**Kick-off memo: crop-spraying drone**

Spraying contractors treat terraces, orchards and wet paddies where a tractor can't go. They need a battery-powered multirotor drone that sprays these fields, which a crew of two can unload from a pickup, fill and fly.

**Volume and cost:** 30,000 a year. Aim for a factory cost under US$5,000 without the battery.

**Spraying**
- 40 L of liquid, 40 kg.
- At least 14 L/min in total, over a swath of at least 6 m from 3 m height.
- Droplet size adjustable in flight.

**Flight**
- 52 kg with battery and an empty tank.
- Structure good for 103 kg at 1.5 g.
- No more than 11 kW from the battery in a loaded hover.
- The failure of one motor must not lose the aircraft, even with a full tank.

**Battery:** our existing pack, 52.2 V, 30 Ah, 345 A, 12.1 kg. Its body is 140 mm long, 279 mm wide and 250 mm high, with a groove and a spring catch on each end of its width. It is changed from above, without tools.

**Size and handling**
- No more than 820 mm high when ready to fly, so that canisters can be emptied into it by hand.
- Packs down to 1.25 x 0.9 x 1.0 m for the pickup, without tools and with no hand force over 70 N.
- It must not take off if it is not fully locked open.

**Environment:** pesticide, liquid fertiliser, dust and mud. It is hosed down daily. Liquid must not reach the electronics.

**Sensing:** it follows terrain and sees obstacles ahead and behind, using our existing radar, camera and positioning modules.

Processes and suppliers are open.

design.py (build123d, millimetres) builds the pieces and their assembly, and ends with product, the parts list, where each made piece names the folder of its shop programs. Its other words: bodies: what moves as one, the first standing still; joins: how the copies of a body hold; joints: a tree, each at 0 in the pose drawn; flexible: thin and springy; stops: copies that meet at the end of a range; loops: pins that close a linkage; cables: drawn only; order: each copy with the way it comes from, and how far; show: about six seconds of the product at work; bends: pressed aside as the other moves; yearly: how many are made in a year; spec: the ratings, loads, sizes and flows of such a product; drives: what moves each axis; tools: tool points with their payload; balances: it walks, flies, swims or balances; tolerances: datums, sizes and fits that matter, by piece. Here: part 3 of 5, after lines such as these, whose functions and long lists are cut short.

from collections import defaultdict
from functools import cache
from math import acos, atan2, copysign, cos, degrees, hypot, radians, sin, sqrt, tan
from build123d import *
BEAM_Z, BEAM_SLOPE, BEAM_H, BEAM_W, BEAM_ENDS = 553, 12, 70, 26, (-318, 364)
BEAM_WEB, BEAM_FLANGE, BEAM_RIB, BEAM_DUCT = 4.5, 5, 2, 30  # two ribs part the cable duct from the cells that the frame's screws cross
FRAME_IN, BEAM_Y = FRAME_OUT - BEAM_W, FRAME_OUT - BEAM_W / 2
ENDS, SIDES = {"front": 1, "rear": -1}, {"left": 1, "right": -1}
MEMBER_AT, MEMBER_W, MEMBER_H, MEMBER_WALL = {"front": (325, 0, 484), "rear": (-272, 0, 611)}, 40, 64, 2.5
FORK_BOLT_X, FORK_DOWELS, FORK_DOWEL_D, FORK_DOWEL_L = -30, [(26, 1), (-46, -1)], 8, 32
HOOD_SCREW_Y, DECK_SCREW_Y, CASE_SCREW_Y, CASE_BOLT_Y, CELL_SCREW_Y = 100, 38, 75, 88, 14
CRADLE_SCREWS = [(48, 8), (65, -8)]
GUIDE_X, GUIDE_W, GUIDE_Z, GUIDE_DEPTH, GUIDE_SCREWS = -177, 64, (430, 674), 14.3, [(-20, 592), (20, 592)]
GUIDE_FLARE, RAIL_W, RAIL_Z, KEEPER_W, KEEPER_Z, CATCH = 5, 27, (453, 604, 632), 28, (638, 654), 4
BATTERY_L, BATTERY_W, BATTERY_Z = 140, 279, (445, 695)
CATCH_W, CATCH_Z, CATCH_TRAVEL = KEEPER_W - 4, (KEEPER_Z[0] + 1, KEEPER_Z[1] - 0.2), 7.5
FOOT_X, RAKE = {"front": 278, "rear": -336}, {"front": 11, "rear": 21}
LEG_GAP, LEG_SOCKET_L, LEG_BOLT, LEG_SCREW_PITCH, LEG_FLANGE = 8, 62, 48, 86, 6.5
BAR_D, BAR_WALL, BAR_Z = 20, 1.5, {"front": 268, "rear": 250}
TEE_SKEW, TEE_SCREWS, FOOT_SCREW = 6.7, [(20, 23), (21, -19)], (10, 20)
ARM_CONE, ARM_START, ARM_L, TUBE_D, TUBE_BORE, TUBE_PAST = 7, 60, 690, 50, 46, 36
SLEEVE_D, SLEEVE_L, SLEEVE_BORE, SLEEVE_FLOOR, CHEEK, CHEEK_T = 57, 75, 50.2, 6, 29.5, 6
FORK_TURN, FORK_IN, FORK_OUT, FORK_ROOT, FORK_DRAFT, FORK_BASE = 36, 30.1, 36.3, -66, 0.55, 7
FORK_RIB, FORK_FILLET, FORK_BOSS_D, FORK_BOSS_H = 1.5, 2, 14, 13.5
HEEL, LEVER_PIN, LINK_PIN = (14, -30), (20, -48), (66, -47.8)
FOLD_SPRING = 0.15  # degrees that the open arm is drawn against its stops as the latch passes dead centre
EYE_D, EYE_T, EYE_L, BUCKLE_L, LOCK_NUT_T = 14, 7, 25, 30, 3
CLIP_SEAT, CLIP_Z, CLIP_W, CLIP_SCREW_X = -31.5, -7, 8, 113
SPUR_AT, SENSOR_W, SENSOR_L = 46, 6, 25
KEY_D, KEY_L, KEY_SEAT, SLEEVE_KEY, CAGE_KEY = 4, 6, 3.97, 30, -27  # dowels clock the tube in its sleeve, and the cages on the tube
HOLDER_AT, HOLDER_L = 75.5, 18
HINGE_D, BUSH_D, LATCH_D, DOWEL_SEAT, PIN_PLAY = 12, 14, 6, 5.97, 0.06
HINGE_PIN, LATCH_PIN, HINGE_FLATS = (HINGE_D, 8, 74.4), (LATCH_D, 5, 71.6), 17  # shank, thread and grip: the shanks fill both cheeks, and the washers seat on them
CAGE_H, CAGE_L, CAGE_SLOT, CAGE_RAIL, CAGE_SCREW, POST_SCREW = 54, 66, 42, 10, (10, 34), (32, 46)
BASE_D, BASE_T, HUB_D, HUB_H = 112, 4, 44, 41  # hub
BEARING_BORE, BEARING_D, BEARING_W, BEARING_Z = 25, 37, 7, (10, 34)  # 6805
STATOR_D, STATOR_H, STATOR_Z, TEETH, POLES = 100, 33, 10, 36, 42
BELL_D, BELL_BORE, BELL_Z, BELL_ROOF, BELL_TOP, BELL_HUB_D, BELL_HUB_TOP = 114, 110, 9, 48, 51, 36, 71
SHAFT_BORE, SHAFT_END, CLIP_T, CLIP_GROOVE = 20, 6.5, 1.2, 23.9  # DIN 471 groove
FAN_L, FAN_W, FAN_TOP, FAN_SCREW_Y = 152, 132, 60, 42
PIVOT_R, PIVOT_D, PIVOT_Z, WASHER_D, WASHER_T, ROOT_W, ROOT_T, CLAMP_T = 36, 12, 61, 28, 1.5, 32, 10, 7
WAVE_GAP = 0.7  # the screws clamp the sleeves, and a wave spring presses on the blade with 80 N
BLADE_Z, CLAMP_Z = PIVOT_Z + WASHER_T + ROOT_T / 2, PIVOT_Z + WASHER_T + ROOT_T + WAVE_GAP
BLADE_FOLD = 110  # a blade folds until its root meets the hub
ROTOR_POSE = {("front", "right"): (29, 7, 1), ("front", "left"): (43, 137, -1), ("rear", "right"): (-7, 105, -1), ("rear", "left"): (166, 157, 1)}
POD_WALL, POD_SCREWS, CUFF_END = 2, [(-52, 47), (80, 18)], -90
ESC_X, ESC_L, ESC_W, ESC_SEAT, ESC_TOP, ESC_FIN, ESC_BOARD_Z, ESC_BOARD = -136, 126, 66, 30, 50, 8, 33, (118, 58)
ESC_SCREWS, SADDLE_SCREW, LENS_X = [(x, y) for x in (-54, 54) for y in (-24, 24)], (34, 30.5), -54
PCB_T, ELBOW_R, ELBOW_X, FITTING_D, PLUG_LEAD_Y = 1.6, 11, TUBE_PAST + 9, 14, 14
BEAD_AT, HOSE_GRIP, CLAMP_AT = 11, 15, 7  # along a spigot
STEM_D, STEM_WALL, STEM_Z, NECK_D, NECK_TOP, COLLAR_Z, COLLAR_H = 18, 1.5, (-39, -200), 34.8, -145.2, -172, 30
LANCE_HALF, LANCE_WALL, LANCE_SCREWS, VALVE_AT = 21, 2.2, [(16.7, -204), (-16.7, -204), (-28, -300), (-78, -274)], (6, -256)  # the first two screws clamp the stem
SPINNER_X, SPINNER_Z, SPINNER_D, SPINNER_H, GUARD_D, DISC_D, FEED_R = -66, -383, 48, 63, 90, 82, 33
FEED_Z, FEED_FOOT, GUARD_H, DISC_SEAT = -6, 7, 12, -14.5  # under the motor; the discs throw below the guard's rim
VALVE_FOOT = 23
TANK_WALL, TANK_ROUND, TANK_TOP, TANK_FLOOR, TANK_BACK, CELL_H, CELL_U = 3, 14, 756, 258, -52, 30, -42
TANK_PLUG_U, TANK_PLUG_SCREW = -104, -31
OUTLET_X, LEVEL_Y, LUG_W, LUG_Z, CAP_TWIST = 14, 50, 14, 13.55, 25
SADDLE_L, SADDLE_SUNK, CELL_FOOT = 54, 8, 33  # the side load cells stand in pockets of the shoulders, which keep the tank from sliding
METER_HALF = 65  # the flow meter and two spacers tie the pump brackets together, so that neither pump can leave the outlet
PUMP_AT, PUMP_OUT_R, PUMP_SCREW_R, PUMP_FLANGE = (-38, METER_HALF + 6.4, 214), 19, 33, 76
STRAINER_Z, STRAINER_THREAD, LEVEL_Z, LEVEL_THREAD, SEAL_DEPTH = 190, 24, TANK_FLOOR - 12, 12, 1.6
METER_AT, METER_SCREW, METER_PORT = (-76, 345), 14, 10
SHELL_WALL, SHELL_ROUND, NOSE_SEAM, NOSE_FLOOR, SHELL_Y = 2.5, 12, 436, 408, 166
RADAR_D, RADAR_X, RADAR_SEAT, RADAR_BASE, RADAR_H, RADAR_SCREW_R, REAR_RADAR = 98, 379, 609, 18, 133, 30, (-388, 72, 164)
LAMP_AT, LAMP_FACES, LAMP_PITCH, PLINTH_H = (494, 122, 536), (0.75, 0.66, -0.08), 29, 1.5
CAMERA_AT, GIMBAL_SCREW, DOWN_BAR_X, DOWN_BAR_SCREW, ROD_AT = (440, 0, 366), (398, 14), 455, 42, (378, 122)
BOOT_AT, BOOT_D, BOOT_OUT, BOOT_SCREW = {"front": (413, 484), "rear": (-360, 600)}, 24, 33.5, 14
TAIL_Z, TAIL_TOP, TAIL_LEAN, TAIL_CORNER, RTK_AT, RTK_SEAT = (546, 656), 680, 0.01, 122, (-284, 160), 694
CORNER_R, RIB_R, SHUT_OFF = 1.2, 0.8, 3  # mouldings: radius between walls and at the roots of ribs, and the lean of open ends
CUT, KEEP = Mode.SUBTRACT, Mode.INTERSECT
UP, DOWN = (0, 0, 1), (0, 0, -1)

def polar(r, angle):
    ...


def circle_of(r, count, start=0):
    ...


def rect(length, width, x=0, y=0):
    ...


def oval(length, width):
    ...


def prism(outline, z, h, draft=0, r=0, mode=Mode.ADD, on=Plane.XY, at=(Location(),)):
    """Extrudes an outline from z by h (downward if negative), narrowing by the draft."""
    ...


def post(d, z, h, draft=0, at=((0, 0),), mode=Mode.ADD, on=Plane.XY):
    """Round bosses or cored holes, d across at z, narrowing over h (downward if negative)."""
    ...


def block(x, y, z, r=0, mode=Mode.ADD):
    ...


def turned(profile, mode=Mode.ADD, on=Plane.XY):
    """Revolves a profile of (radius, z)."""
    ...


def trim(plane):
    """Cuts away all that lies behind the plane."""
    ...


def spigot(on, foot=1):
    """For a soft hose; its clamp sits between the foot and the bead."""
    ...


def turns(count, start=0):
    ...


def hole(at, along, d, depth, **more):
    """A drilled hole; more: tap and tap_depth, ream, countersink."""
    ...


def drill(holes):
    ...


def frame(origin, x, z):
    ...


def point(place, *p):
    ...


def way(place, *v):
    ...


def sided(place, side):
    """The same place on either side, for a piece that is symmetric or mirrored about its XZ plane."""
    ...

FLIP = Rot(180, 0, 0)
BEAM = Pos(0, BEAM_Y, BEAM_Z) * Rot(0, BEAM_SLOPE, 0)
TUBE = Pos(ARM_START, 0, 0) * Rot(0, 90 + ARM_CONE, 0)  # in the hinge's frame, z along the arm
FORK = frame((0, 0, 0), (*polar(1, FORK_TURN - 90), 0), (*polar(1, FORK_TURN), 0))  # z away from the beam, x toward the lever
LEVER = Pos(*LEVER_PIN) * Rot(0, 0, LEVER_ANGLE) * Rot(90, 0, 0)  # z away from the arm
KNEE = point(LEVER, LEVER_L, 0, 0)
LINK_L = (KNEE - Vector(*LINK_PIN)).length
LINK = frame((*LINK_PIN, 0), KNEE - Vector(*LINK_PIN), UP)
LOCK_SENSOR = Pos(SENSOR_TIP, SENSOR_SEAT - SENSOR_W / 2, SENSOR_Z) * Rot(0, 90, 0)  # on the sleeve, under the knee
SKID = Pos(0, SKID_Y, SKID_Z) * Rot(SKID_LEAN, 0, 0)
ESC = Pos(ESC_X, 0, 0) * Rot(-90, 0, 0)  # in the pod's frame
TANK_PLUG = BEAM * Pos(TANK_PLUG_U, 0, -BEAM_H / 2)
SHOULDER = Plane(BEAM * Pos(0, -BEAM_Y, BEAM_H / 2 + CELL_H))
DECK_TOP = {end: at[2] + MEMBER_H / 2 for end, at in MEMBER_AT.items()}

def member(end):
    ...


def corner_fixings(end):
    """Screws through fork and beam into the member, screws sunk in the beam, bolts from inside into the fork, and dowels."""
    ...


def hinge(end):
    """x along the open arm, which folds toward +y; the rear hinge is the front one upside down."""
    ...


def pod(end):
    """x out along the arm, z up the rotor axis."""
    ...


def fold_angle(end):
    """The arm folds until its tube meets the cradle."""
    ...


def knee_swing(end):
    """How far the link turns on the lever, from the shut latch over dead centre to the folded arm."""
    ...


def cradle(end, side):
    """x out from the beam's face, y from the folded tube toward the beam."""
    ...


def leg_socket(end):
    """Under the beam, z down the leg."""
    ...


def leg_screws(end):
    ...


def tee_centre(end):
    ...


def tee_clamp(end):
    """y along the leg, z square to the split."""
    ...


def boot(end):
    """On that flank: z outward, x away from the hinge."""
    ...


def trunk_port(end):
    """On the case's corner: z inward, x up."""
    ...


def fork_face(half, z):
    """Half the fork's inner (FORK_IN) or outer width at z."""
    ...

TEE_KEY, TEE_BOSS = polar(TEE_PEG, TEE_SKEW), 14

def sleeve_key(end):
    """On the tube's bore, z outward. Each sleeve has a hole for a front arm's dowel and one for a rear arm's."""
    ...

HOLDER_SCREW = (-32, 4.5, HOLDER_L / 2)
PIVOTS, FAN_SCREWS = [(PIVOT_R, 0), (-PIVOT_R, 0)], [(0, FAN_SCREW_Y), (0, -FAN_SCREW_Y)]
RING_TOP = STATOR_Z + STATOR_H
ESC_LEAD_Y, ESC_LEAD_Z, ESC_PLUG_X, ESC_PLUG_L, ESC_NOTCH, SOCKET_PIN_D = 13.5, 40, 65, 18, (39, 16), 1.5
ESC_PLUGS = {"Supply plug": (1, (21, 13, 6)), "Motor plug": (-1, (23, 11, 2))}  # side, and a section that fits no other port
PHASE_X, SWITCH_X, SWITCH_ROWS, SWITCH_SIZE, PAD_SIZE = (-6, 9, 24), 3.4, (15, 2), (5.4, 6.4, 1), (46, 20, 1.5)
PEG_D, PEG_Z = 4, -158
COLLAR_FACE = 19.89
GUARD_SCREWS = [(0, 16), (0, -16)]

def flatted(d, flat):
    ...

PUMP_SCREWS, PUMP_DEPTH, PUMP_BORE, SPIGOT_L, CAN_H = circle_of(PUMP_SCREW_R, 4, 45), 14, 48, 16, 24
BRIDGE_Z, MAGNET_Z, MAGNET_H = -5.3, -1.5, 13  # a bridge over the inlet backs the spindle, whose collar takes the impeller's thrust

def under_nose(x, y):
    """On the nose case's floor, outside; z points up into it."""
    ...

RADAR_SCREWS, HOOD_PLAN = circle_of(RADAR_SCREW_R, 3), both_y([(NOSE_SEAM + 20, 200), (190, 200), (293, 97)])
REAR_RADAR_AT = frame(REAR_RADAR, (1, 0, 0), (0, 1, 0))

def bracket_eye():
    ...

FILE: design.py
# ---------------------------------------------------------------- bought parts

HEADS = {"ISO4762": {3: (5.5, 3), 4: (7, 4), 5: (8.5, 5), 6: (10, 6), 8: (13, 8)}, "ISO7380": {3: (5.7, 1.65), 4: (7.6, 2.2), 5: (9.5, 2.75), 8: (14, 4.4)},
         "TAPPING": {2.9: (5.5, 2.4), 3.5: (6.6, 2.9), 4.2: (8, 3.5)}}
WASHERS = {5: (10, 5.3, 1), 8: (16, 8.4, 1.6)}
NUTS = {4: (7, 3.2, 5), 5: (8, 4.7, 6.2), 8: (13, 6.8, 9.2)}
INSERT_M3, INSERT_M4 = (3, 3.3, 4.5), (4, 2.82, 6)  # thread, length under the flange, whole length


@cache
def make_screw(name):
    kind, size = name.split()
    d, length = map(float, size.lstrip("M").split("x"))
    head, high = HEADS[kind][d]
    point_r, point_l = (0.1 * d, 0.8 * d) if kind == "TAPPING" else (0.4 * d, 0.1 * d)
    rim, crown = (0.9, 0.45) if kind == "ISO4762" else (0.3, 0.25)
    with BuildPart() as p:
        turned([(0, -length), (point_r, -length), (d / 2, point_l - length), (d / 2, 0), (head / 2, 0), (head / 2, rim * high), (crown * head, high), (0, high)])
        prism(circle_of(0.38 * d, 6), high, -high / 2, mode=CUT)
    return p.part


@cache
def make_nut(d):
    flats, body, high = NUTS[d]
    with BuildPart() as p:
        prism(circle_of(flats / sqrt(3), 6), 0, body)
        post(flats - 0.6, body, high - body, 20)
        post(d, 0, high, mode=CUT)
    return p.part


def make_dowel(d, length):
    with BuildPart() as p:
        post(d, 0, length)
        chamfer(p.edges().filter_by(GeomType.CIRCLE), d / 10)
    return p.part


TUBE_L, HOSE_WINDOW = ARM_L + TUBE_PAST - SLEEVE_FLOOR, 30


def make_arm_tube():
    """In the pod's frame."""
    with BuildPart() as p:
        post(TUBE_D, TUBE_PAST, -TUBE_L, on=Plane.YZ)
        post(TUBE_BORE, TUBE_PAST, -TUBE_L, mode=CUT, on=Plane.YZ)
        post(HOSE_WINDOW, 0, -30, mode=CUT)  # hose way to the lance
        post(KEY_D + 0.1, -30, 60, at=[(CAGE_KEY, 0)], mode=CUT)
        post(KEY_D + 0.1, -30, 60, at=[(SLEEVE_KEY - ARM_L, 0)], mode=CUT, on=Plane.XZ)
    return p.part


def make_hose_elbow():
    """In the pod's frame. Its two release collars stand outside the tube, and its stud sticks in the bung."""
    x = ELBOW_X + 10
    with BuildPart() as p:
        with BuildLine(Plane.XZ) as path:
            Line((ELBOW_X, ELBOW_R), (x, ELBOW_R))
            ThreePointArc((x, ELBOW_R), (x + ELBOW_R, 0), (x, -ELBOW_R))
            Line((x, -ELBOW_R), (ELBOW_X, -ELBOW_R))
        post(FITTING_D + 3, ELBOW_X + 2, 7, at=[(0, ELBOW_R), (0, -ELBOW_R)], on=Plane.YZ)
        turned([(0, TUBE_PAST - 2), (1.8, TUBE_PAST - 2), (2.5, TUBE_PAST - 1), (2.5, TUBE_PAST + 4), (3.6, TUBE_PAST + 4), (3.6, x - 2), (0, x - 2)], on=Plane.YZ)
        for radius, mode in ((FITTING_D / 2, Mode.ADD), (4, CUT)):
            with BuildSketch(Plane((ELBOW_X, 0, ELBOW_R), z_dir=(1, 0, 0))):
                Circle(radius)
            sweep(path=path.wire(), mode=mode)
    return p.part


def make_controller_socket():
    """In the speed controller's frame: it stands on the board and fills the case's notch."""
    face = ESC_L / 2 + 0.1
    with BuildPart() as p:
        prism(rect(16, ESC_NOTCH[0] - 0.2, face - 6.5), ESC_SEAT, ESC_NOTCH[1] - 0.1, SHUT_OFF)
        block((0, ESC_BOARD[0] / 2 + 0.2), (-30, 30), (ESC_SEAT, ESC_BOARD_Z + PCB_T), mode=CUT)
        prism(rect(54, 17, 0, ESC_LEAD_Z), face, 13, r=5, on=Plane.YZ)
        for side, (width, height, r) in ESC_PLUGS.values():
            prism(rect(width + 0.1, height + 0.1, side * ESC_LEAD_Y, ESC_LEAD_Z), ESC_PLUG_X, 13, r=r, mode=CUT, on=Plane.YZ)
            prism(rect(3.1, 7, ESC_PLUG_X + 7, side * ESC_LEAD_Y), ESC_LEAD_Z, 10, mode=CUT)
    return p.part


def make_thermal_pad():
    """As pressed, with the transistors' prints."""
    (length, width, high), (*body, sunk) = PAD_SIZE, SWITCH_SIZE
    with BuildPart() as p:
        prism(rect(length, width, PHASE_X[1], sum(SWITCH_ROWS) / 2), 0, high)
        prism(rect(*body), 0, sunk, mode=CUT, at=[Pos(x + k * SWITCH_X, y) for x in PHASE_X for k in (1, -1) for y in SWITCH_ROWS])
    return p.part


def make_controller_plug(name):
    width, height, r = ESC_PLUGS[name][1]
    with BuildPart() as p:
        prism(rect(width, height), 0, ESC_PLUG_L, r=r, on=Plane.YZ)
        prism(rect(width + 2, height + 2), 12, 4, r=r + 1, on=Plane.YZ)
        prism([(5.5, 0), (8.5, 0), (8.5, height / 2 + 0.5), (5.5, height / 2)], -3, 6, on=Plane.XZ)  # latch
    return p.part


def make_hinge_bush():
    bore, seat = HINGE_D / 2, (BUSH_D + 0.06) / 2
    with BuildPart() as p:
        turned([(bore, 0.6), (bore + 0.4, 1), (9.4, 1), (10, 0.4), (10, 0), (seat, 0), (seat, -5.4), (seat - 0.3, -6), (bore + 0.3, -6), (bore, -5.7)])
    return p.part


def make_link_eye():
    with BuildPart() as p:
        post(EYE_D, -EYE_T / 2, EYE_T)
        post(6, 0, EYE_L, on=Plane.YZ)
        post(LATCH_D + 0.05, -EYE_T / 2, EYE_T, mode=CUT)
    return p.part


def make_link_nut():
    with BuildPart() as p:
        prism(circle_of(10 / sqrt(3), 6, 30), 0, BUCKLE_L, on=Plane.YZ)
        post(6, 0, BUCKLE_L, mode=CUT, on=Plane.YZ)
    return p.part


def make_stator():
    tooth = [(33, -1.6), (48, -1.6), (48.4, -3.3), (49.9, -3.3), (49.9, 3.3), (48.4, 3.3), (48, 1.6), (33, 1.6)]
    with BuildPart() as p:
        prism([polar(hypot(x, y), degrees(atan2(y, x)) + 360 * k / TEETH) for k in range(TEETH) for x, y in tooth], STATOR_Z, STATOR_H)
        post(HUB_D, STATOR_Z, STATOR_H, mode=CUT)
        for z, h in ((STATOR_Z, -3.8), (RING_TOP, 3.8)):  # the coils' heads
            prism([(34, -2.4), (47.5, -3.4), (47.5, 3.4), (34, 2.4)], z, h, at=turns(TEETH))
    return p.part


def make_magnet_ring():
    r, pitch = STATOR_D / 2 + 0.6, 360 / POLES
    with BuildPart() as p:
        post(BELL_BORE - 0.04, STATOR_Z, STATOR_H)
        prism([polar(radius, (k + a) * pitch) for k in range(POLES) for radius, a in ((r, -0.42), (r, 0.42), (r + 2.2, 0.5))], STATOR_Z, STATOR_H, mode=CUT)
    return p.part


def make_circlip():
    with BuildPart() as p:
        post(29.4, 0, CLIP_T)
        post(CLIP_GROOVE, 0, CLIP_T, mode=CUT)
        block((0, 20), (-2, 2), (0, CLIP_T), mode=CUT)
    return p.part


def make_wave_spring():
    wave = [(x, WAVE_GAP - 0.2 if k % 2 else -0.1) for k, x in enumerate((-12, -7, 0, 7, 12))]
    with BuildPart() as p:
        prism(wave + [(x, z + 0.3) for x, z in reversed(wave)], -13, 26, on=Plane.XZ)
        post(23.8, -1, 3, mode=KEEP)
        post(13, -1, 3, mode=CUT)
    return p.part


def make_atomizer_motor():
    """z = 0 is its lower face."""
    h = SPINNER_H
    with BuildPart() as p:
        turned([(3.05, 0), (SPINNER_D / 2 - RIB_R, 0), (SPINNER_D / 2, RIB_R), (SPINNER_D / 2, 14), (SPINNER_D / 2 - 0.6, 14.5), (SPINNER_D / 2, 15), (SPINNER_D / 2, h - 10), (SPINNER_D / 2 + 2, h - 8), (SPINNER_D / 2 + 2, h), (11.95, h),
                (11.95, h + 2.7), (15, h + 2.7), (15, h + 6), (0, h + 6), (0, 40), (3.05, 40)])
        post(3, 0, 8, at=GUARD_SCREWS, mode=CUT)
        for turn in turns(4, 45):  # the screws of its cap
            post(4.5, SPINNER_D / 2, 3, 15, at=[(0, h - 4)], on=Plane(turn * Plane.YZ.location))
    return p.part


def make_atomizer_shaft():
    with BuildPart() as p:
        turned([(0, 39.9), (3, 39.9), (3, -0.1), (4.5, -0.1), (4.5, DISC_SEAT), (0, DISC_SEAT)])
        prism(flatted(6, 2.5), DISC_SEAT, -4.5)
        post(5, DISC_SEAT - 4.5, -8.5)
    return p.part


def make_valve():
    with BuildPart() as p:
        turned([(3, 26), (FITTING_D / 2, 26), (FITTING_D / 2, 17), (11, 15), (11, -16), (9, -18), (9, -VALVE_FOOT), (3, -VALVE_FOOT)])
        spigot(Plane((0, 0, -VALVE_FOOT), z_dir=DOWN))
        post(6, 0, -50, mode=CUT)
        post(19.9, -8, -16, on=Plane.YZ)
        post(28, -22, -22, on=Plane.YZ)  # coil
    return p.part


PUMP_MOTOR_Z, PUMP_FACE, INLET_SEAL_Z = 5.9, -3.4, -24


def make_pump_motor():
    with BuildPart() as p:
        turned([(21, PUMP_FACE), (PUMP_FLANGE / 2, PUMP_FACE), (PUMP_FLANGE / 2, 4.6), (28, 4.6), (28, 50), (24, 55), (0, 55), (0, 50), (4.05, 50), (4.05, 24), (21, 24)])
        post(4.3, PUMP_FACE, 8, at=PUMP_SCREWS, mode=CUT)
    return p.part


def make_pump_rotor():
    with BuildPart() as p:
        turned([(15.3, -2), (20, -2), (20, 23.9), (4, 23.9), (4, 49.9), (0, 49.9), (0, 19.5), (15.3, 19.5)])
    return p.part


def make_o_ring(bore, cord):
    with BuildPart() as p:
        Torus((bore + cord) / 2, cord / 2)
    return p.part


def make_impeller_magnet():
    with BuildPart() as p:
        post(25, MAGNET_Z, MAGNET_H)
        prism(flatted(10, 4.2), MAGNET_Z, MAGNET_H, mode=CUT)
    return p.part


def make_hose_clamp():
    with BuildPart() as p:
        post(14.4, -1.5, 3)
        prism(rect(7, 1.2, 10), -1.5, 3, at=[Rot(0, 0, a) for a in (-22, 22)])
        post(12, -1.5, 3, mode=CUT)
    return p.part


def make_feed_plug():
    with BuildPart() as p:
        turned([(0, -8), (3.4, -8), (4, -7.4), (4, 0), (0, 0)])
        prism(circle_of(2.3, 6), 0, -3.1, mode=CUT)
    return p.part


def make_outlet_tee():
    (x, y, z), axis = PUMP_AT, [(OUTLET_X, 0)]
    with BuildPart() as p:
        turned([(0, STRAINER_Z), (17, STRAINER_Z), (17, STRAINER_Z + 12), (14, STRAINER_Z + 14), (14, TANK_FLOOR - 8), (17, TANK_FLOOR - 8), (17, TANK_FLOOR),
                (12, TANK_FLOOR), (12, TANK_FLOOR + TANK_WALL), (0, TANK_FLOOR + TANK_WALL)], on=Plane((OUTLET_X, 0, 0)))
        for d, mode in ((21, Mode.ADD), (15.3, CUT)):
            post(d - 2, x, OUTLET_X - x, at=[(0, z)], mode=mode, on=Plane.YZ)
            post(d, PUMP_DEPTH + 2.4 - y, 2 * (y - PUMP_DEPTH - 2.4), at=[(z, x)], mode=mode, on=Plane.ZX)
        for d, depth in ((18, 80), (22, TANK_FLOOR - 8 - STRAINER_Z), (STRAINER_THREAD, 14), (STRAINER_THREAD + 5.4, SEAL_DEPTH)):
            post(d, STRAINER_Z, depth, at=axis, mode=CUT)
        for s in (1, -1):
            post(17.15, s * (y + INLET_SEAL_Z) - 1.05, 2.1, at=[(z, x)], mode=CUT, on=Plane.ZX)
            post(17, s * (y - PUMP_DEPTH - 2.4), -s, 45, at=[(z, x)], mode=CUT, on=Plane.ZX)  # lead-in
    return p.part


def make_strainer():
    """It unscrews by hand from below, for rinsing and to drain the tank."""
    r, top = STRAINER_THREAD / 2, TANK_FLOOR - STRAINER_Z - 3
    with BuildPart() as p:
        turned([(0, -10), (17, -10), (17, 0), (r, 0), (r, 11), (8.9, 11), (8.9, top - 1), (8.4, top), (7.4, top), (7.4, 0), (0, 0)])
        prism(rect(4, 3, 17), -10, 9, at=turns(8))
        prism(rect(10, 8, 9), 15, top - 24, mode=CUT, at=turns(4))
    return p.part


def make_sensor_boss():
    r, high = LEVEL_THREAD / 2, TANK_FLOOR - LEVEL_Z
    with BuildPart() as p:
        turned([(r, SEAL_DEPTH), (r + 2.7, SEAL_DEPTH), (r + 2.7, 0), (13, 0), (13, high), (8, high), (8, high + TANK_WALL), (r, high + TANK_WALL)])
    return p.part


def make_level_sensor():
    with BuildPart() as p:
        turned([(0, -3), (11, -3), (11, 0), (LEVEL_THREAD / 2, 0), (LEVEL_THREAD / 2, 15), (4, 17), (4, 62), (0, 62)])
        prism(circle_of(17 / sqrt(3), 6), -3, -7)
    return p.part


def make_pump_spacer():
    with BuildPart() as p:
        prism(circle_of(8 / sqrt(3), 6, 15), -METER_HALF, 2 * METER_HALF)
        for s in (1, -1):
            post(4, s * METER_HALF, -s * 12, mode=CUT)
    return p.part


def make_flow_meter():
    with BuildPart() as p:
        block((-13, 16), (-METER_HALF, METER_HALF), (-22, 22), r=3)
        post(FITTING_D, 22, 14, at=[(0, METER_PORT), (0, -METER_PORT)])
        for s in (1, -1):
            spigot(Plane((0, s * METER_PORT, -22), z_dir=DOWN))
        post(6.5, -40, 80, at=[(0, METER_PORT), (0, -METER_PORT)], mode=CUT)
        drill([hole((0, s * METER_HALF, k * METER_SCREW), (0, -s, 0), 3, 9) for s in (1, -1) for k in (1, -1)])
    return p.part


def make_round_unit(profile):
    with BuildPart() as p:
        turned(profile)
    return p.part


RTK_ANTENNA = [(0, -8), (7, -8), (7, 0), (24, 0), (22.5, 28), (20.5, 30), (0, 30)]
ROD_ANTENNA = [(0, 8), (4, 8), (4, 0), (7, 0), (6, -86), (4, -90), (0, -90)]
SPINDLE = [(0, BRIDGE_Z), (4.5, BRIDGE_Z), (4.5, BRIDGE_Z + 1.5), (2, BRIDGE_Z + 1.5), (2, CAN_H - 2), (0, CAN_H - 2)]
VENT_VALVE = [(0, -1.5), (9, -0.4), (9, 0.2), (7.6, 0.2), (7.4, 0), (1.5, 0), (1.5, 2.5), (2.1, 2.5), (1.2, 5), (0, 5)]
LAMP_LENS = [(0, 1), (10.9, 1), (10.9, 2.8), (7, 4), (0, 4.6)]
STEREO_CAMERA = [(0, -18), (7.97, -18), (7.97, 7), (10, 7), (10, 9), (7, 9), (6, 7), (0, 8)]


def make_grommet(port, leads):
    """Slit, so that it goes over finished leads: (diameter, place)."""
    r = port / 2
    with BuildPart() as p:
        turned([(0, -1.5), (r + 1.5, -1.5), (r + 1.5, 0), (r + 0.1, 0), (r + 0.1, SHELL_WALL), (r + 0.7, SHELL_WALL), (r - 0.2, SHELL_WALL + 2), (0, SHELL_WALL + 2)])
        for d, at in leads:
            post(d, -2, 8, at=[at], mode=CUT)
    return p.part


def make_panel_nut(d, flats, high=4):
    with BuildPart() as p:
        prism(circle_of(flats / sqrt(3), 6), 0, high)
        post(d, 0, high, mode=CUT)
    return p.part


def make_side_cell():
    with BuildPart() as p:
        block((-CELL_FOOT - 7, CELL_FOOT + 7), (-13, 13), (0, 5), r=3)
        block((-19, 19), (-13, 13), (5, 18), r=2)
        turned([(0, 18), (5, 18), (5, 21), (8.5, 21), (8.5, CELL_H), (0, CELL_H)])
        prism(rect(SADDLE_L, 18), CELL_H, SADDLE_SUNK)
        chamfer(p.edges().group_by(Axis.Z)[-1], 2)
        post(5.5, 0, 5, at=[(CELL_FOOT, 0), (-CELL_FOOT, 0)], mode=CUT)
    return p.part

def make_front_cell():
    face, z = MEMBER_AT["front"][0] - MEMBER_W / 2, MEMBER_AT["front"][2]
    with BuildPart() as p:
        block((face - 5, face), (-21, 21), (z - 10, z + 32))
        block((255, face - 5), (-14, 14), (z + 14, z + 32))
        post(11, z + 32, 40, at=[(261.5, 0)])
        block((256, 268), (-40, 40), (z + 66, z + 90))
        trim(-SHOULDER)
        drill([hole((face, s * CELL_SCREW_Y, z), (-1, 0, 0), 4.5, 5) for s in (1, -1)])
    return p.part


PLUG_X, PLUG_TOP = MEMBER_AT["rear"][0], TAIL_TOP + 2
PLUG_POSTS = [(PLUG_X, 26.5), (PLUG_X, -26.5)]  # they lead the pack's floating contacts onto the blades


def make_battery():
    (low, top), (z0, z1) = BATTERY_Z, CATCH_Z
    with BuildPart() as p:
        prism(rect(BATTERY_L, BATTERY_W, GUIDE_X), low, top - low, r=16)
        chamfer(p.edges().group_by(Axis.Z)[0], CORNER_R)
        for s in (1, -1):
            trim(Plane((0, s * 104, top), z_dir=(0, -s * 0.6, -1)))
            prism(rect(RAIL_W + 0.5, 12, GUIDE_X, s * BATTERY_W / 2), low, RAIL_Z[2] + 2 - low, mode=CUT)
            way_of_catch = [(-13 - CATCH_TRAVEL, z0 - 0.1), (1, z0 - 0.1), (1, z1 + 0.1), (-3, z1 + 0.1), (-3, top), (-13 - CATCH_TRAVEL, top)]
            prism([(s * (FRAME_IN - GUIDE_DEPTH + y), z) for y, z in way_of_catch], GUIDE_X - CATCH_W / 2 - 0.1, CATCH_W + 0.2, mode=CUT, on=Plane.YZ)
        block((PLUG_X - 18, GUIDE_X - 50), (-44, 44), (PLUG_TOP + 0.5, top + 10), r=8)
        block((PLUG_X - 9, PLUG_X + 9), (-31, 31), (PLUG_TOP, PLUG_TOP + 19), mode=CUT)
        prism([(-70, top), (-56, top + 32), (56, top + 32), (70, top), (56, top), (47, top + 20), (-47, top + 20), (-56, top)], GUIDE_X - 12, 24, on=Plane.YZ)  # handle
        post(16, top, 2, at=[(GUIDE_X + 42, 0)])  # power button
        prism(rect(6, 12), low + 25, 170, mode=CUT, at=[Pos(GUIDE_X + k * BATTERY_L / 2, y) for k in (1, -1) for y in range(-96, 97, 24)])
    return p.part


def make_battery_catch():
    """A bolt that a spring inside the pack pushes out with 10 N; its bevel rides over the guide, and a thumb frees it. x outward from the guide's face."""
    low, top = CATCH_Z
    with BuildPart() as p:
        prism([(-13, low), (-0.5, low), (CATCH, top - 3), (CATCH, top), (-3, top), (-3, BATTERY_Z[1] - 4), (-6, BATTERY_Z[1]), (-7, BATTERY_Z[1]), (-7, top), (-13, top)],
              -CATCH_W / 2, CATCH_W, on=Plane.XZ)
    return p.part


BLADES = [Pos(0, y) for y in range(-21, 22, 6)]


def make_battery_contacts():
    with BuildPart() as p:
        block((PLUG_X - 9, PLUG_X + 9), (-31, 31), (PLUG_TOP + 0.5, PLUG_TOP + 19))
        post(5.1, PLUG_TOP, 19, at=PLUG_POSTS, mode=CUT)
        prism(rect(15, 1.6, PLUG_X), PLUG_TOP, 15, mode=CUT, at=BLADES)
    return p.part


def make_battery_plug():
    floor = DECK_TOP["rear"]
    with BuildPart() as p:
        prism(rect(24, 92, PLUG_X), floor, 4, r=4)
        prism(rect(24, 60, PLUG_X), floor, PLUG_TOP - floor, r=3)
        prism(rect(14, 1.6, PLUG_X), PLUG_TOP, 14, at=BLADES)
        post(5, PLUG_TOP, 15, at=PLUG_POSTS)
        post(5, PLUG_TOP + 15, 3, 30, at=PLUG_POSTS)
        post(4.5, floor, 4, at=[(PLUG_X, s * DECK_SCREW_Y) for s in (1, -1)], mode=CUT)
    return p.part


def make_radio():
    with BuildPart() as p:
        prism(rect(34, 92), 0, 3, r=4)
        prism(rect(34, 62), 3, 34, r=3)
        prism(rect(34, 2), 37, 5, at=[Pos(0, y) for y in range(-24, 25, 8)])
        post(4.5, 0, 3, at=[(0, s * DECK_SCREW_Y) for s in (1, -1)], mode=CUT)
    return p.part


def make_radar_base():
    with BuildPart() as p:
        post(RADAR_D + 1, 0, RADAR_BASE)
        post(4, 0, 10, at=RADAR_SCREWS, mode=CUT)
        post(14, 0, -8)  # socket
    return p.part


def make_radar_drum():
    with BuildPart() as p:
        post(RADAR_D, RADAR_BASE, RADAR_H - RADAR_BASE, 0.5)
        fillet(p.edges().group_by(Axis.Z)[-1], 6)
    return p.part


def make_lamp_body():
    lenses = [(k * LAMP_PITCH / 2, 0) for k in (1, -1)]
    with BuildPart() as p:
        prism(rect(64, 36), 0, 3, 20, r=13)
        post(21.9, 0, -14, at=lenses)
        post(22, 3, -2, at=lenses, mode=CUT)
    return p.part


def make_gimbal_fork():
    """In the frame of the nose case's floor."""
    axis = point(under_nose(GIMBAL_SCREW[0], 0).inverse(), *CAMERA_AT)
    with BuildPart() as p:
        prism([(-12, 0), (12, 0), (axis.X + 4, axis.Z + 16), (axis.X - 14, axis.Z - 16), (-12, -16)], -36, 72, on=Plane.XZ)
        post(52, -38, 76, at=[(axis.X, axis.Z)], on=Plane.XZ)
        post(70, -23, 46, at=[(axis.X, axis.Z)], mode=CUT, on=Plane.XZ)
        post(10.1, -32, 64, at=[(axis.X, axis.Z)], mode=CUT, on=Plane.XZ)
        heads = [(axis.X + x, axis.Z + z) for x, z in circle_of(21, 4, 20)]  # the sunk screws of the cheeks' covers
        for s in (1, -1):
            post(5, 38 * s, -1.5 * s, at=heads, mode=CUT, on=Plane.XZ)
            post(3.8, 36.5 * s, 1.2 * s, 15, at=heads, on=Plane.XZ)
        post(3, 0, -8, at=[(0, s * GIMBAL_SCREW[1]) for s in (1, -1)], mode=CUT)
    return p.part


def make_pilot_camera():
    with BuildPart() as p:
        prism(rect(44, 40), -22.9, 45.8, r=12, on=Plane.XZ)
        prism(rect(26, 2), 20, -3, mode=CUT, at=[Pos(0, y) for y in range(-16, 17, 4)])
        post(10, -31, 62, on=Plane.XZ)
        turned([(0, 20), (13, 20), (12, 29), (9, 29), (8, 26), (0, 27)], on=Plane.YZ)
    return p.part


def make_stereo_bar():
    lenses, screws = [(81, 0), (-81, 0)], [(DOWN_BAR_SCREW, 0), (-DOWN_BAR_SCREW, 0)]
    with BuildPart() as p:
        prism(oval(192, 30), 0, -13, 8)
        post(19, -13, -4, 15, at=lenses)
        post(13, -17, 1.5, 30, at=lenses, mode=CUT)
        for d, z, h in ((3.4, 0, -13), (5, 0, -1), (8, -13, 2)):
            post(d, z, h, at=screws, mode=CUT)
    return p.part


def make_insert(d, grip, length):
    with BuildPart() as p:
        turned([(d / 2, 0), (d / 2 + 0.77, 0), (d / 2 + 0.77, grip), (d + 0.2, grip), (d + 0.2, length), (d / 2, length)])
    return p.part


def make_tank_plug():
    """Under the beam, x forward."""
    with BuildPart() as p:
        block((-38, 20), (-10, 10), (-3, 0), r=3)
        turned([(0, -20), (8, -20), (9, -8), (11.5, -8), (11.5, 8), (9, 8), (8, 20), (0, 20)], on=Plane((0, 0, -14), z_dir=(1, 0, 0)))
        post(12, -14, -18, 6, at=[(-13.5, 0)])
        post(4.5, 0, -3, at=[(TANK_PLUG_SCREW, 0)], mode=CUT)
    return p.part


def make_boot():
    with BuildPart() as p:
        turned([(9.6, 0), (10.6, 0), (11.6, 3.3), (11, 3.3), (11, 6)] + [(r, 7 + 4 * k + z) for k in range(7) for r, z in ((BOOT_D / 2, 0), (BOOT_D / 2, 1.2), (10.6, 2.6))] + [(9.6, 33.6)])
    return p.part


def make_lock_sensor():
    with BuildPart() as p:
        prism(rect(SENSOR_W, SENSOR_W), 0, -SENSOR_L)
    return p.part


# ---------------------------------------------------------------- assembly: places, bodies, joins, joints and order

# Machine screws come with a thread-locking patch, nuts with a nylon ring
SCREWS = {"Fork screw": "ISO4762 M6x45", "Socket screw": "ISO4762 M5x12", "Leg bolt": "ISO7380 M5x40", "Cage screw": "ISO4762 M5x20",
          "Motor screw": "ISO7380 M5x20", "Pivot screw": "ISO7380 M8x30", "Fan screw": "ISO7380 M3x12", "Pump screw": "ISO7380 M4x25",
          "Beam screw": "ISO7380 M4x8", "Collar screw": "ISO7380 M4x14", "Clip screw": "ISO7380 M3x6", "Small screw": "ISO7380 M3x8",
          "Radar screw": "ISO7380 M4x10", "Frame screw": "TAPPING 4.2x13", "Clamp screw": "TAPPING 3.5x13", "Shell screw": "TAPPING 2.9x13",
          "Board screw": "TAPPING 2.9x9.5", "Case screw": "TAPPING 2.9x25", "Crossbar screw": "TAPPING 3.5x32", "Member screw": "ISO4762 M6x20",
          "Fork bolt": "ISO4762 M8x40", "Tail screw": "ISO7380 M4x45", "Bar screw": "ISO7380 M3x16"}
PLACES, BODIES = defaultdict(list), defaultdict(list, frame=[])
ORDER, JOINS, JOINTS, STOPS, LOOPS, BENDS, DRIVES = [], [], [], [], [], [], []
ARMS = [(end, side) for end in ENDS for side in SIDES]
CAPS, RAILS = ("top cap", "front cap"), {"left": "Side beam", "right": "Right side beam"}
HERE = Location()


def place(piece, at, body="frame"):
    PLACES[piece].append(at)
    BODIES[body].append(f"{piece}-{len(PLACES[piece])}")
    return BODIES[body][-1]


def put(steps, names, source=None, travel=80):
    steps.append({"put": names} | ({"from": tuple(Vector(source)), "travel": travel} if source is not None else {}))


def fit(steps, piece, at, source=None, travel=80, body="frame"):
    put(steps, [place(piece, at, body)], source, travel)
    return steps[-1]["put"][0]


def fit_along(steps, piece, at, moves, body):
    """The moves lead from its place outward."""
    steps.append({"put": [place(piece, at, body)], "path": [tuple(move) for move in moves]})
    return steps[-1]["put"][0]


def screw(steps, piece, places, body="frame", lead=2):
    """Screws and nuts come in along their own axes."""
    return [fit(steps, piece, at, way(at), lead + float(SCREWS.get(piece, "x10").split("x")[1]), body) for at in places]


def fit_group(steps, name, inner, source, travel):
    steps.append({"group": name, "steps": inner})
    put(steps, ["@" + name], source, travel)


def joint(name, on, at, moves=None, **more):
    JOINTS.append({"name": name, "type": "hinge", "on": on, "moves": moves or name, "at": tuple(at.position), "axis": tuple(way(at))} | more)


def build_frame():
    put(ORDER, [place("Cross member", member(end)) for end in ENDS])
    for side, s in SIDES.items():
        beam = sided(BEAM, side)
        rail = fit(ORDER, RAILS[side], beam, (0, s, 0))
        for mouth in (beam * Pos(u, 0, 0) * Rot(0, turn, 0) for u, turn in zip(BEAM_ENDS, (90, -90))):
            JOINS.append([fit(ORDER, "Duct bush", mouth, -way(mouth), 10), rail, "press"])
        for end in ENDS:
            through, sunk, bolts, dowels = ([sided(at, side) for at in places] for places in corner_fixings(end))
            screw(ORDER, "Member screw", [at * Pos(0, 0, BEAM_WEB - BEAM_W) for at in sunk], lead=BEAM_W)
            fork = fit(ORDER, f"{end.title()} {side} fork", sided(hinge(end) * FORK, side), (0, s, 0))
            screw(ORDER, "Fork screw", [at * Pos(0, 0, FORK_BASE) for at in through])
            for inside in (at * Pos(0, 0, -BEAM_W) * FLIP for at in bolts):
                screw(ORDER, "Washer M8", [inside])
                screw(ORDER, "Fork bolt", [inside * Pos(0, 0, WASHERS[8][2])])
            for at in dowels:
                dowel = fit(ORDER, "Fork dowel", at * Pos(0, 0, 0.5 - BEAM_W), -way(at), FORK_DOWEL_L + 2)
                JOINS.extend([dowel, seat, "press"] for seat in (rail, fork))
            JOINS.append([fit(ORDER, piece, cradle(end, side), source, 40) for piece, source in (("Arm cradle", (0, s, 0)), ("Cradle liner", way(cradle(end, side))))] + ["glue"])
            screw(ORDER, "Beam screw", [cradle(end, side) * Pos(3.33, y, z) * Rot(0, 90, 0) for y, z in CRADLE_SCREWS])
        guide = frame((GUIDE_X, s * FRAME_IN, 0), (s, 0, 0), (0, -s, 0))
        fit(ORDER, "Battery guide", guide, way(guide), 40)
        screw(ORDER, "Beam screw", [guide * Pos(x, z, 3.5) for x, z in GUIDE_SCREWS], lead=60)
        cell = beam * Pos(CELL_U, 0, BEAM_H / 2)
        fit(ORDER, "Side load cell", cell, way(cell))
        screw(ORDER, "Socket screw", [cell * Pos(u, 0, 5) for u in (-CELL_FOOT, CELL_FOOT)])
    fit(ORDER, "Tank plug", TANK_PLUG, -way(BEAM))
    screw(ORDER, "Frame screw", [TANK_PLUG * Pos(TANK_PLUG_SCREW, 0, -3) * FLIP])
    fit(ORDER, "Front load cell", HERE, (-1, 0, 0))
    screw(ORDER, "Frame screw", [member("front") * Pos(-MEMBER_W / 2 - 5, s * CELL_SCREW_Y) * Rot(0, -90, 0) for s in (1, -1)])


def fit_radar(steps, at, wall):
    put(steps, [place("Radar base", at), place("Radar drum", at)], way(at), 30)
    screw(steps, "Radar screw", [at * Pos(x, y, -wall) * FLIP for x, y in RADAR_SCREWS])


def build_skids():
    for side in SIDES:
        steps, skid = [], sided(SKID, side)
        tube = fit(steps, "Skid", skid)
        for end in ENDS:
            at = sided(leg_socket(end), side)
            fit(steps, f"{end.title()} {side} leg socket", at, -way(at))
            wall = 17 - (LEG_BOLT + 12 - 4) * tan(radians(0.7))
            screw(steps, "Leg bolt", [sided(leg_socket(end) * Pos(0, wall, LEG_BOLT) * Rot(-90, 0, 0), side)])
            screw(steps, "Nut M5", [sided(leg_socket(end) * Pos(0, -wall, LEG_BOLT) * Rot(90, 0, 0), side)])
            halves = [skid * Pos(FOOT_X[end], 0, 0) * Rot(90, turn, 0) for turn in (0, 180)]
            JOINS.extend([fit(steps, "Foot", half, way(half), 30), tube, "clamp"] for half in halves)
            screw(steps, "Clamp screw", [half * Pos(*FOOT_SCREW, 4) for half in halves])
        fit_group(ORDER, f"{side} skid", steps, -way(BEAM), 60)
        screw(ORDER, "Socket screw", [sided(at * Pos(0, 0, LEG_FLANGE), side) for end in ENDS for at in leg_screws(end)])
    fit(ORDER, "Front crossbar", Pos(tee_centre("front").X, 0, BAR_Z["front"]), (1, 0, 0))
    steps = []
    fit(steps, "Rear crossbar", Pos(tee_centre("rear").X, 0, BAR_Z["rear"]))
    fit(steps, "Radar bracket", REAR_RADAR_AT, (0, 1, 0), 130)
    screw(steps, "Clamp screw", [REAR_RADAR_AT * Pos(*bracket_eye(), 13) * Rot(90, 0, 0) * Pos(0, 0, BAR_D / 2 + 2.89)])
    fit_radar(steps, REAR_RADAR_AT * FLIP, 3)
    fit_group(ORDER, "rear radar", steps, (-1, 0, 0), 120)
    for end, side in ARMS:
        tee = sided(tee_clamp(end) * Rot(-90, 0, 0), side) * Rot(90, 0, 0)
        back = fit(ORDER, "Tee clamp back", tee * FLIP, -way(tee), 30)
        front = fit(ORDER, "Tee clamp", tee, way(tee), 30)
        screw(ORDER, "Clamp screw", [tee * Pos(*at, 4) for at in TEE_SCREWS])
        screw(ORDER, "Crossbar screw", [tee * Pos(*TEE_KEY, TEE_BOSS)])
        JOINS.extend([half, tube, "clamp"] for half in (front, back) for tube in (f"Skid-{1 + (side == 'right')}", f"{end.title()} crossbar-1"))


def rotor_heading(end, side, level):
    """Where the first blade points, in the pod's frame."""
    v = way(sided(pod(end), side).inverse(), *polar(1, ROTOR_POSE[end, side][level == "lower"]), 0)
    return degrees(atan2(v.Y, v.X))


def running(turn):
    """All rotors, pumps and atomizers, so many degrees on."""
    move = {f"{end} {side} {level} rotor": turn * ROTOR_POSE[end, side][2] * up for end, side in ARMS for level, up in (("upper", 1), ("lower", -1))}
    return move | {f"{side} {unit}": 3 * turn for side in SIDES for unit in ("pump", "atomizer")}


def stowed(turn, aside):
    """Each rotor stands across its arm, and both blades lie back along it; the low rear ones are swung aside for the front arms to pass."""
    move = {}
    for end, side in ARMS:
        for level in ("upper", "lower"):
            name = f"{end} {side} {level}"
            across = (270 - rotor_heading(end, side, level)) % 360 - 180 - aside * SIDES[side] * ((end, level) == ("rear", "lower"))
            move |= {f"{name} rotor": running(turn)[f"{name} rotor"] + across, f"{name} blade 1": 90, f"{name} blade 2": -90}
    return move


def build_motor(arm_steps, end, side, level):
    arm, at, up = f"{end} {side} arm", sided(pod(end), side), 1 if level == "upper" else -1
    rotor, steps, inner = f"{end} {side} {level} rotor", [], []
    seat = Rot(90 - 90 * up, 0, 0) * Pos(0, 0, CAGE_H)
    fixed, spun = at * seat, at * Rot(0, 0, rotor_heading(end, side, level)) * seat
    out = way(fixed)
    base = fit(steps, "Motor base", fixed, body=arm)
    bearings = [(place("Bearing outer", fixed * Pos(0, 0, z), arm), place("Bearing inner", fixed * Pos(0, 0, z), rotor)) for z in BEARING_Z]
    stator = fit(steps, "Stator", fixed, out, 50, arm)
    bell = fit(inner, "Rotor bell", spun, body=rotor)
    magnets = fit(inner, "Magnet ring", spun, -out, 50, rotor)
    shaft = fit(inner, "Rotor shaft", spun, out, 75, rotor)
    put(inner, list(bearings[1]), -out, 40)
    fit(inner, "Bearing spacer", spun * Pos(0, 0, BEARING_Z[0] + BEARING_W), -out, 40, rotor)
    fit_group(steps, rotor, inner, out, 60)
    put(steps, list(bearings[0]), -out, 40)
    clip = fit(steps, "Circlip", spun * Pos(0, 0, BEARING_Z[0] - CLIP_T), -out, 30, rotor)
    JOINS.extend([[stator, base, "press"], [magnets, bell, "glue"], [shaft, bell, "press"], [clip, shaft, "snap"]])
    JOINS.extend(join for outer, ring in bearings for join in ([outer, base, "glue"], [ring, shaft, "press"]))
    fit(steps, "Fan plate", spun, out, 40, rotor)
    screw(steps, "Fan screw", [spun * Pos(*p, FAN_TOP) for p in FAN_SCREWS], rotor)
    if (end, level) == ("rear", "lower"):
        flange = fit(steps, "Stem flange", fixed, -out, 30, arm)
        JOINS.extend([[flange, base, "press"], [fit(steps, "Lance stem", at * Pos(0, 0, STEM_Z[1]), out, 90, arm), flange, "glue"]])
    fit_group(arm_steps, f"{end} {side} {level} motor", steps, out, 40)
    screw(arm_steps, "Motor screw", [fixed * Pos(k * CAGE_L / 2, s * POST_SCREW[0], POST_SCREW[1] - CAGE_H) * Rot(0, 90 * k, 0) for k in (1, -1) for s in (1, -1)], arm)
    joint(rotor, arm, at * Pos(0, 0, up * (CAGE_H + 25)))
    DRIVES.append({"joint": rotor, "by": [stator, magnets], "rated": 12, "peak": 20, "speed": 15000})


def build_propeller(steps, end, side, level):
    up, rotor = 1 if level == "upper" else -1, f"{end} {side} {level} rotor"
    hub = sided(pod(end), side) * Rot(0, 0, rotor_heading(end, side, level))
    spun = hub * Rot(90 - 90 * up, 0, 0) * Pos(0, 0, CAGE_H)
    out, spin = way(spun), ROTOR_POSE[end, side][2] * up
    bell = next(name for name in BODIES[rotor] if name.startswith("Rotor bell"))
    for k, turn in enumerate(turns(2)):
        name, pivot, at = f"{end} {side} {level} blade {k + 1}", spun * turn * Pos(PIVOT_R, 0, PIVOT_Z), hub * turn * Pos(PIVOT_R, 0, up * (CAGE_H + BLADE_Z))
        fit(steps, "Pivot sleeve", pivot, out, 20, rotor)
        fit(steps, "Friction washer", pivot, out, 20, rotor)
        blade = fit(steps, "CCW blade" if spin > 0 else "CW blade", at, out, 20, name)
        spring = fit(steps, "Wave spring", pivot * Pos(0, 0, WASHER_T + ROOT_T), out, 20, rotor)
        joint(name, rotor, at, range=[-BLADE_FOLD, BLADE_FOLD], holds_by=[spring, blade])
        STOPS.extend({"joint": name, "at": angle, "between": [blade, bell]} for angle in (-BLADE_FOLD, BLADE_FOLD))
    fit(steps, "Blade clamp", spun * Pos(0, 0, CLAMP_Z), out, 80, rotor)
    screw(steps, "Pivot screw", [spun * Pos(*p, CLAMP_Z + CLAMP_T) for p in PIVOTS], rotor)


def build_lance(arm_steps, side):
    arm, disc, at, steps, inner = f"rear {side} arm", f"{side} atomizer", sided(pod("rear"), side), [], []
    shell, spinner, tap, down = at * Rot(90, 0, 0), at * Pos(SPINNER_X, 0, SPINNER_Z), at * Pos(VALVE_AT[0], 0, VALVE_AT[1]), -way(at)
    back = fit(steps, "Lance back", shell * FLIP, body=arm)
    valve = fit(steps, "Solenoid valve", tap, way(shell), 30, arm)
    motor, shaft = place("Atomizer motor", spinner, arm), place("Atomizer shaft", spinner, disc)
    put(inner, [motor, shaft])
    fit(inner, "Feed plate", spinner, down, 40, arm)
    screw(inner, "Small screw", [spinner * Pos(*p, -2.5) * FLIP for p in GUARD_SCREWS], arm)
    screw(inner, "Feed plug", [spinner * Pos(GUARD_D / 2, 0, FEED_Z) * Rot(0, 90, 0)], arm)
    fit(inner, "Upper disc", spinner * Pos(0, 0, DISC_SEAT - 3), down, 30, disc)
    fit(inner, "Lower disc", spinner * Pos(0, 0, DISC_SEAT - 5), down, 30, disc)
    screw(inner, "Nut M5", [spinner * Pos(0, 0, DISC_SEAT - 5) * FLIP], disc)
    fit_group(steps, disc, inner, way(shell), 40)
    front = fit(steps, "Lance shell", shell, way(shell), 30, arm)
    screw(steps, "Shell screw", [shell * Pos(*p, 3) for p in LANCE_SCREWS[2:]], arm)
    screw(steps, "Hose clamp", [tap * Pos(0, 0, -VALVE_FOOT - CLAMP_AT) * FLIP, spinner * Pos(FEED_R, 0, FEED_FOOT + CLAMP_AT)], arm)
    fit(steps, "Lance collar", at * Pos(0, 0, COLLAR_Z), -down, 35, arm)
    fit_group(arm_steps, f"{side} lance", steps, down, 65)
    screw(arm_steps, "Collar screw", [shell * Rot(0, turn, 0) * Pos(0, PEG_Z, COLLAR_FACE) for turn in (0, 180)], arm)
    screw(arm_steps, "Shell screw", [shell * Pos(*p, 3) for p in LANCE_SCREWS[:2]], arm)
    JOINS.extend([half, held, "clamp"] for half in (front, back) for held in (f"Lance stem-{len(PLACES['Lance stem'])}", valve, motor))
    joint(disc, arm, spinner)
    DRIVES.append({"joint": disc, "by": [motor, shaft], "rated": 0.3, "peak": 0.5, "speed": 84000})


def build_arm(end, side):
    arm, lever, link = (f"{end} {side} {name}" for name in ("arm", "latch", "link"))
    at, steps, s = sided(pod(end), side), [], SIDES[side]
    out = way(at, 1, 0, 0)

    def root(local=HERE):
        return sided(hinge(end) * local, side)
    upright, hand = Rot(90 - 90 * ENDS[end], 0, 0), Rot(90 - 90 * s, 0, 0)
    tube = fit(steps, "Arm tube", at, body=arm)
    holder = sided(frame(point(hinge(end) * TUBE, 0, 0, HOLDER_AT), UP, way(hinge(end) * TUBE)), side)
    holder *= HERE if s == ENDS[end] else Pos(0, 0, HOLDER_L) * FLIP
    JOINS.append([fit(steps, "Blade holder", holder, -out, 100, arm), tube, "clamp"])
    screw(steps, "Shell screw", [holder * Pos(HOLDER_SCREW) * Rot(-90, 0, 0)], arm)
    plug = fit(steps, "Tube plug", at * Pos(TUBE_PAST, 0, 0) * Rot(0, -90, 0), out, 15, arm)
    JOINS.append([plug, tube, "press"])
    if end == "rear":
        JOINS.append([fit(steps, "Hose elbow", at, out, 15, arm), plug, "press"])
    sleeve = fit(steps, "Root sleeve" if s > 0 else "Mirrored root sleeve", root(), -out, 90, arm)
    key = sided(sleeve_key(end), side)
    JOINS.extend([[tube, sleeve, "glue"], [fit(steps, "Tube dowel", key, way(key), 10, arm), sleeve, "press"]])
    JOINS.append([fit(steps, "Lock sensor", root(LOCK_SENSOR), way(root(), 0, -s, 0), 30, arm), sleeve, "glue"])
    for turn in (HERE, FLIP):
        bush = root(turn * Pos(0, 0, CHEEK - 0.02))
        JOINS.append([fit(steps, "Hinge bush", bush, way(bush), 15, arm), sleeve, "press"])
    clip = fit(steps, "Lever clip", root(Pos(KNEE.X, CLIP_SEAT, CLIP_Z)) * hand * FLIP, way(root(), 0, -s, 0), 20, arm)
    screw(steps, "Clip screw", [root(Pos(CLIP_SCREW_X, CLIP_SEAT - 1.6, CLIP_Z) * Rot(90, 0, 0))], arm)
    inner, along = [], way(root(LINK), 1, 0, 0)
    fit(inner, "Link nut", root(LINK * Pos((LINK_L - BUCKLE_L) / 2, 0, 0)), body=link)
    for eye, nut, k in (("Link eye", "Lock nut", -1), ("Left-hand link eye", "Left-hand lock nut", 1)):
        half = root(LINK * Pos(LINK_L / 2, 0, 0) * Rot(0, 0, 90 + 90 * k))
        fit(inner, nut, half * Pos(-BUCKLE_L / 2, 0, 0) * Rot(0, -90, 0), along * k, 10, link)
        fit(inner, eye, half * Pos(-LINK_L / 2, 0, 0), along * k, 20, link)
    fit_group(steps, link, inner, way(root(), 0, -s, 0), 30)
    JOINS.append([fit(steps, "Link dowel", root(Pos(*LINK_PIN, -8)), way(root()), 40, arm), sleeve, "press"])
    halves = [at, at * FLIP]
    for half, level in zip(halves, ("upper", "lower")):
        inner = []
        cage = fit(inner, "Motor cage", half, body=arm)
        JOINS.extend([[cage, tube, "clamp"], [fit(inner, "Tube dowel", half * Pos(CAGE_KEY, 0, TUBE_BORE / 2), -way(half), 30, arm), cage, "press"]])
        fit_group(steps, f"{end} {side} {level} cage", inner, way(half), 40)
    screw(steps, "Cage screw", [half * Pos(k * CAGE_SCREW[0], CAGE_SCREW[1], CAGE_RAIL) for half in halves for k in (1, -1)], arm)
    stowage = 1 + (end == "rear") + 2 * (s < 0)
    cradled = [f"Cradle liner-{stowage}", tube]
    first = stowed(0, 50) | ({f"front {side} link": knee_swing("front")} if end == "rear" else {})
    first = {name: angle for name, angle in first.items() if side in name}
    joint(lever, "frame", root(Pos(*LEVER_PIN)) * hand)
    joint(link, lever, root(Pos(KNEE)) * hand, range=[knee_swing(end), 0], after=first, holds_by=cradled)
    joint(f"{end} {side} fold", "frame", root() * hand, arm, range=[-FOLD_SPRING, fold_angle(end)], after=first, holds_by=cradled)
    for level in ("upper", "lower"):
        build_motor(steps, end, side, level)
    JOINS.extend([fit(steps, "Controller saddle", half * ESC, way(half * ESC), 40, arm), tube, "clamp"] for half in halves)
    for esc, level in zip((half * ESC for half in halves), ("upper", "lower")):
        screw(steps, "Shell screw", [esc * Pos(k * SADDLE_SCREW[0], SADDLE_SCREW[1], 3) for k in (1, -1)], arm)
        inner = []
        board, socket = fit(inner, "Controller board", esc * Pos(0, 0, ESC_BOARD_Z), body=arm), fit(inner, "Controller socket", esc, way(esc), 20, arm)
        JOINS.append([socket, board, "solder"])
        fit_group(steps, f"{end} {side} {level} controller", inner, way(esc), 30)
        JOINS.append([fit(steps, "Thermal pad", esc * Pos(0, 0, ESC_BOARD_Z + PCB_T), way(esc), 20, arm), board, "glue"])  # by its tacky face
        fit(steps, "Controller case", esc, way(esc), 30, arm)
        fit(steps, "Controller lens", esc * Pos(LENS_X, 0, ESC_TOP), way(esc), 20, arm)
        screw(steps, "Case screw", [esc * Pos(x, y, ESC_TOP + 2 * (x == LENS_X)) for x, y in ESC_SCREWS], arm)
        for name, (k, _) in ESC_PLUGS.items():
            JOINS.append([fit_along(steps, name, esc * Pos(ESC_PLUG_X, k * ESC_LEAD_Y, ESC_LEAD_Z), [out * 13, way(esc) * 70], arm), socket, "snap"])
    covers = [half * Rot(90, 0, 0) for half in halves]
    for cover in covers:
        JOINS.append([fit(steps, "Pod cover", cover, way(cover), 90, arm), f"Motor base-{len(PLACES['Motor base'])}", "clamp"])
    screw(steps, "Shell screw", [cover * Pos(*p, 3) for cover in covers for p in POD_SCREWS], arm)
    for level in ("upper", "lower"):
        build_propeller(steps, end, side, level)
    if end == "rear":
        build_lance(steps, side)
    fit_group(ORDER, arm, steps, way(root(FORK)), 60)
    handle = fit(ORDER, "Latch lever", root(LEVER), way(root(LEVER)), 25, lever)
    knee = fit(ORDER, "Knee dowel", root(Pos(KNEE.X, KNEE.Y, -15)), way(root(upright)), 40, lever)
    JOINS.append([knee, handle, "press"])
    BENDS.append([clip, knee])
    for pin, size, centre, outside in (("Hinge pin", HINGE_PIN[1], (0, 0), FORK_OUT + FORK_RIB), ("Lever pin", LATCH_PIN[1], LEVER_PIN, FORK_OUT)):
        face = fork_face(outside, point(FORK.inverse(), *centre).Z - 5)
        fit(ORDER, pin, root(Pos(*centre) * upright * Pos(0, 0, face)), way(root(upright)), 95)
        under = root(Pos(*centre) * upright * FLIP * Pos(0, 0, face))
        screw(ORDER, f"Washer M{size}", [under])
        screw(ORDER, f"Nut M{size}", [under * Pos(0, 0, WASHERS[size][2])])
    LOOPS.append({"between": [link, arm], "at": tuple(root(Pos(*LINK_PIN)).position), "axis": tuple(way(root()))})
    STOPS.extend([{"joint": f"{end} {side} fold", "at": 0, "between": [sleeve, f"{end.title()} {side} fork-1"]},
                  {"joint": f"{end} {side} fold", "at": fold_angle(end), "between": [tube, f"Arm cradle-{stowage}"]}])


def fit_boots(steps, end, case):
    for side, s in SIDES.items():
        port = sided(trunk_port(end), side) * Rot(0, 0, 90 + 90 * s * ENDS[end])
        JOINS.append([fit(steps, "Trunk grommet", port, -way(port), 10), case, "snap"])
        at = sided(boot(end), side)
        cover = fit(steps, "Boot cover", at, way(at), 20)
        screw(steps, "Shell screw", [at * Pos(0, k * BOOT_SCREW, -SHELL_WALL) * FLIP for k in (1, -1)])
        sleeve = at * Pos(-13.5, 0, BOOT_OUT) * Rot(0, -90, 0)
        JOINS.append([fit(steps, "Boot", sleeve, way(sleeve), 12), cover, "snap"])
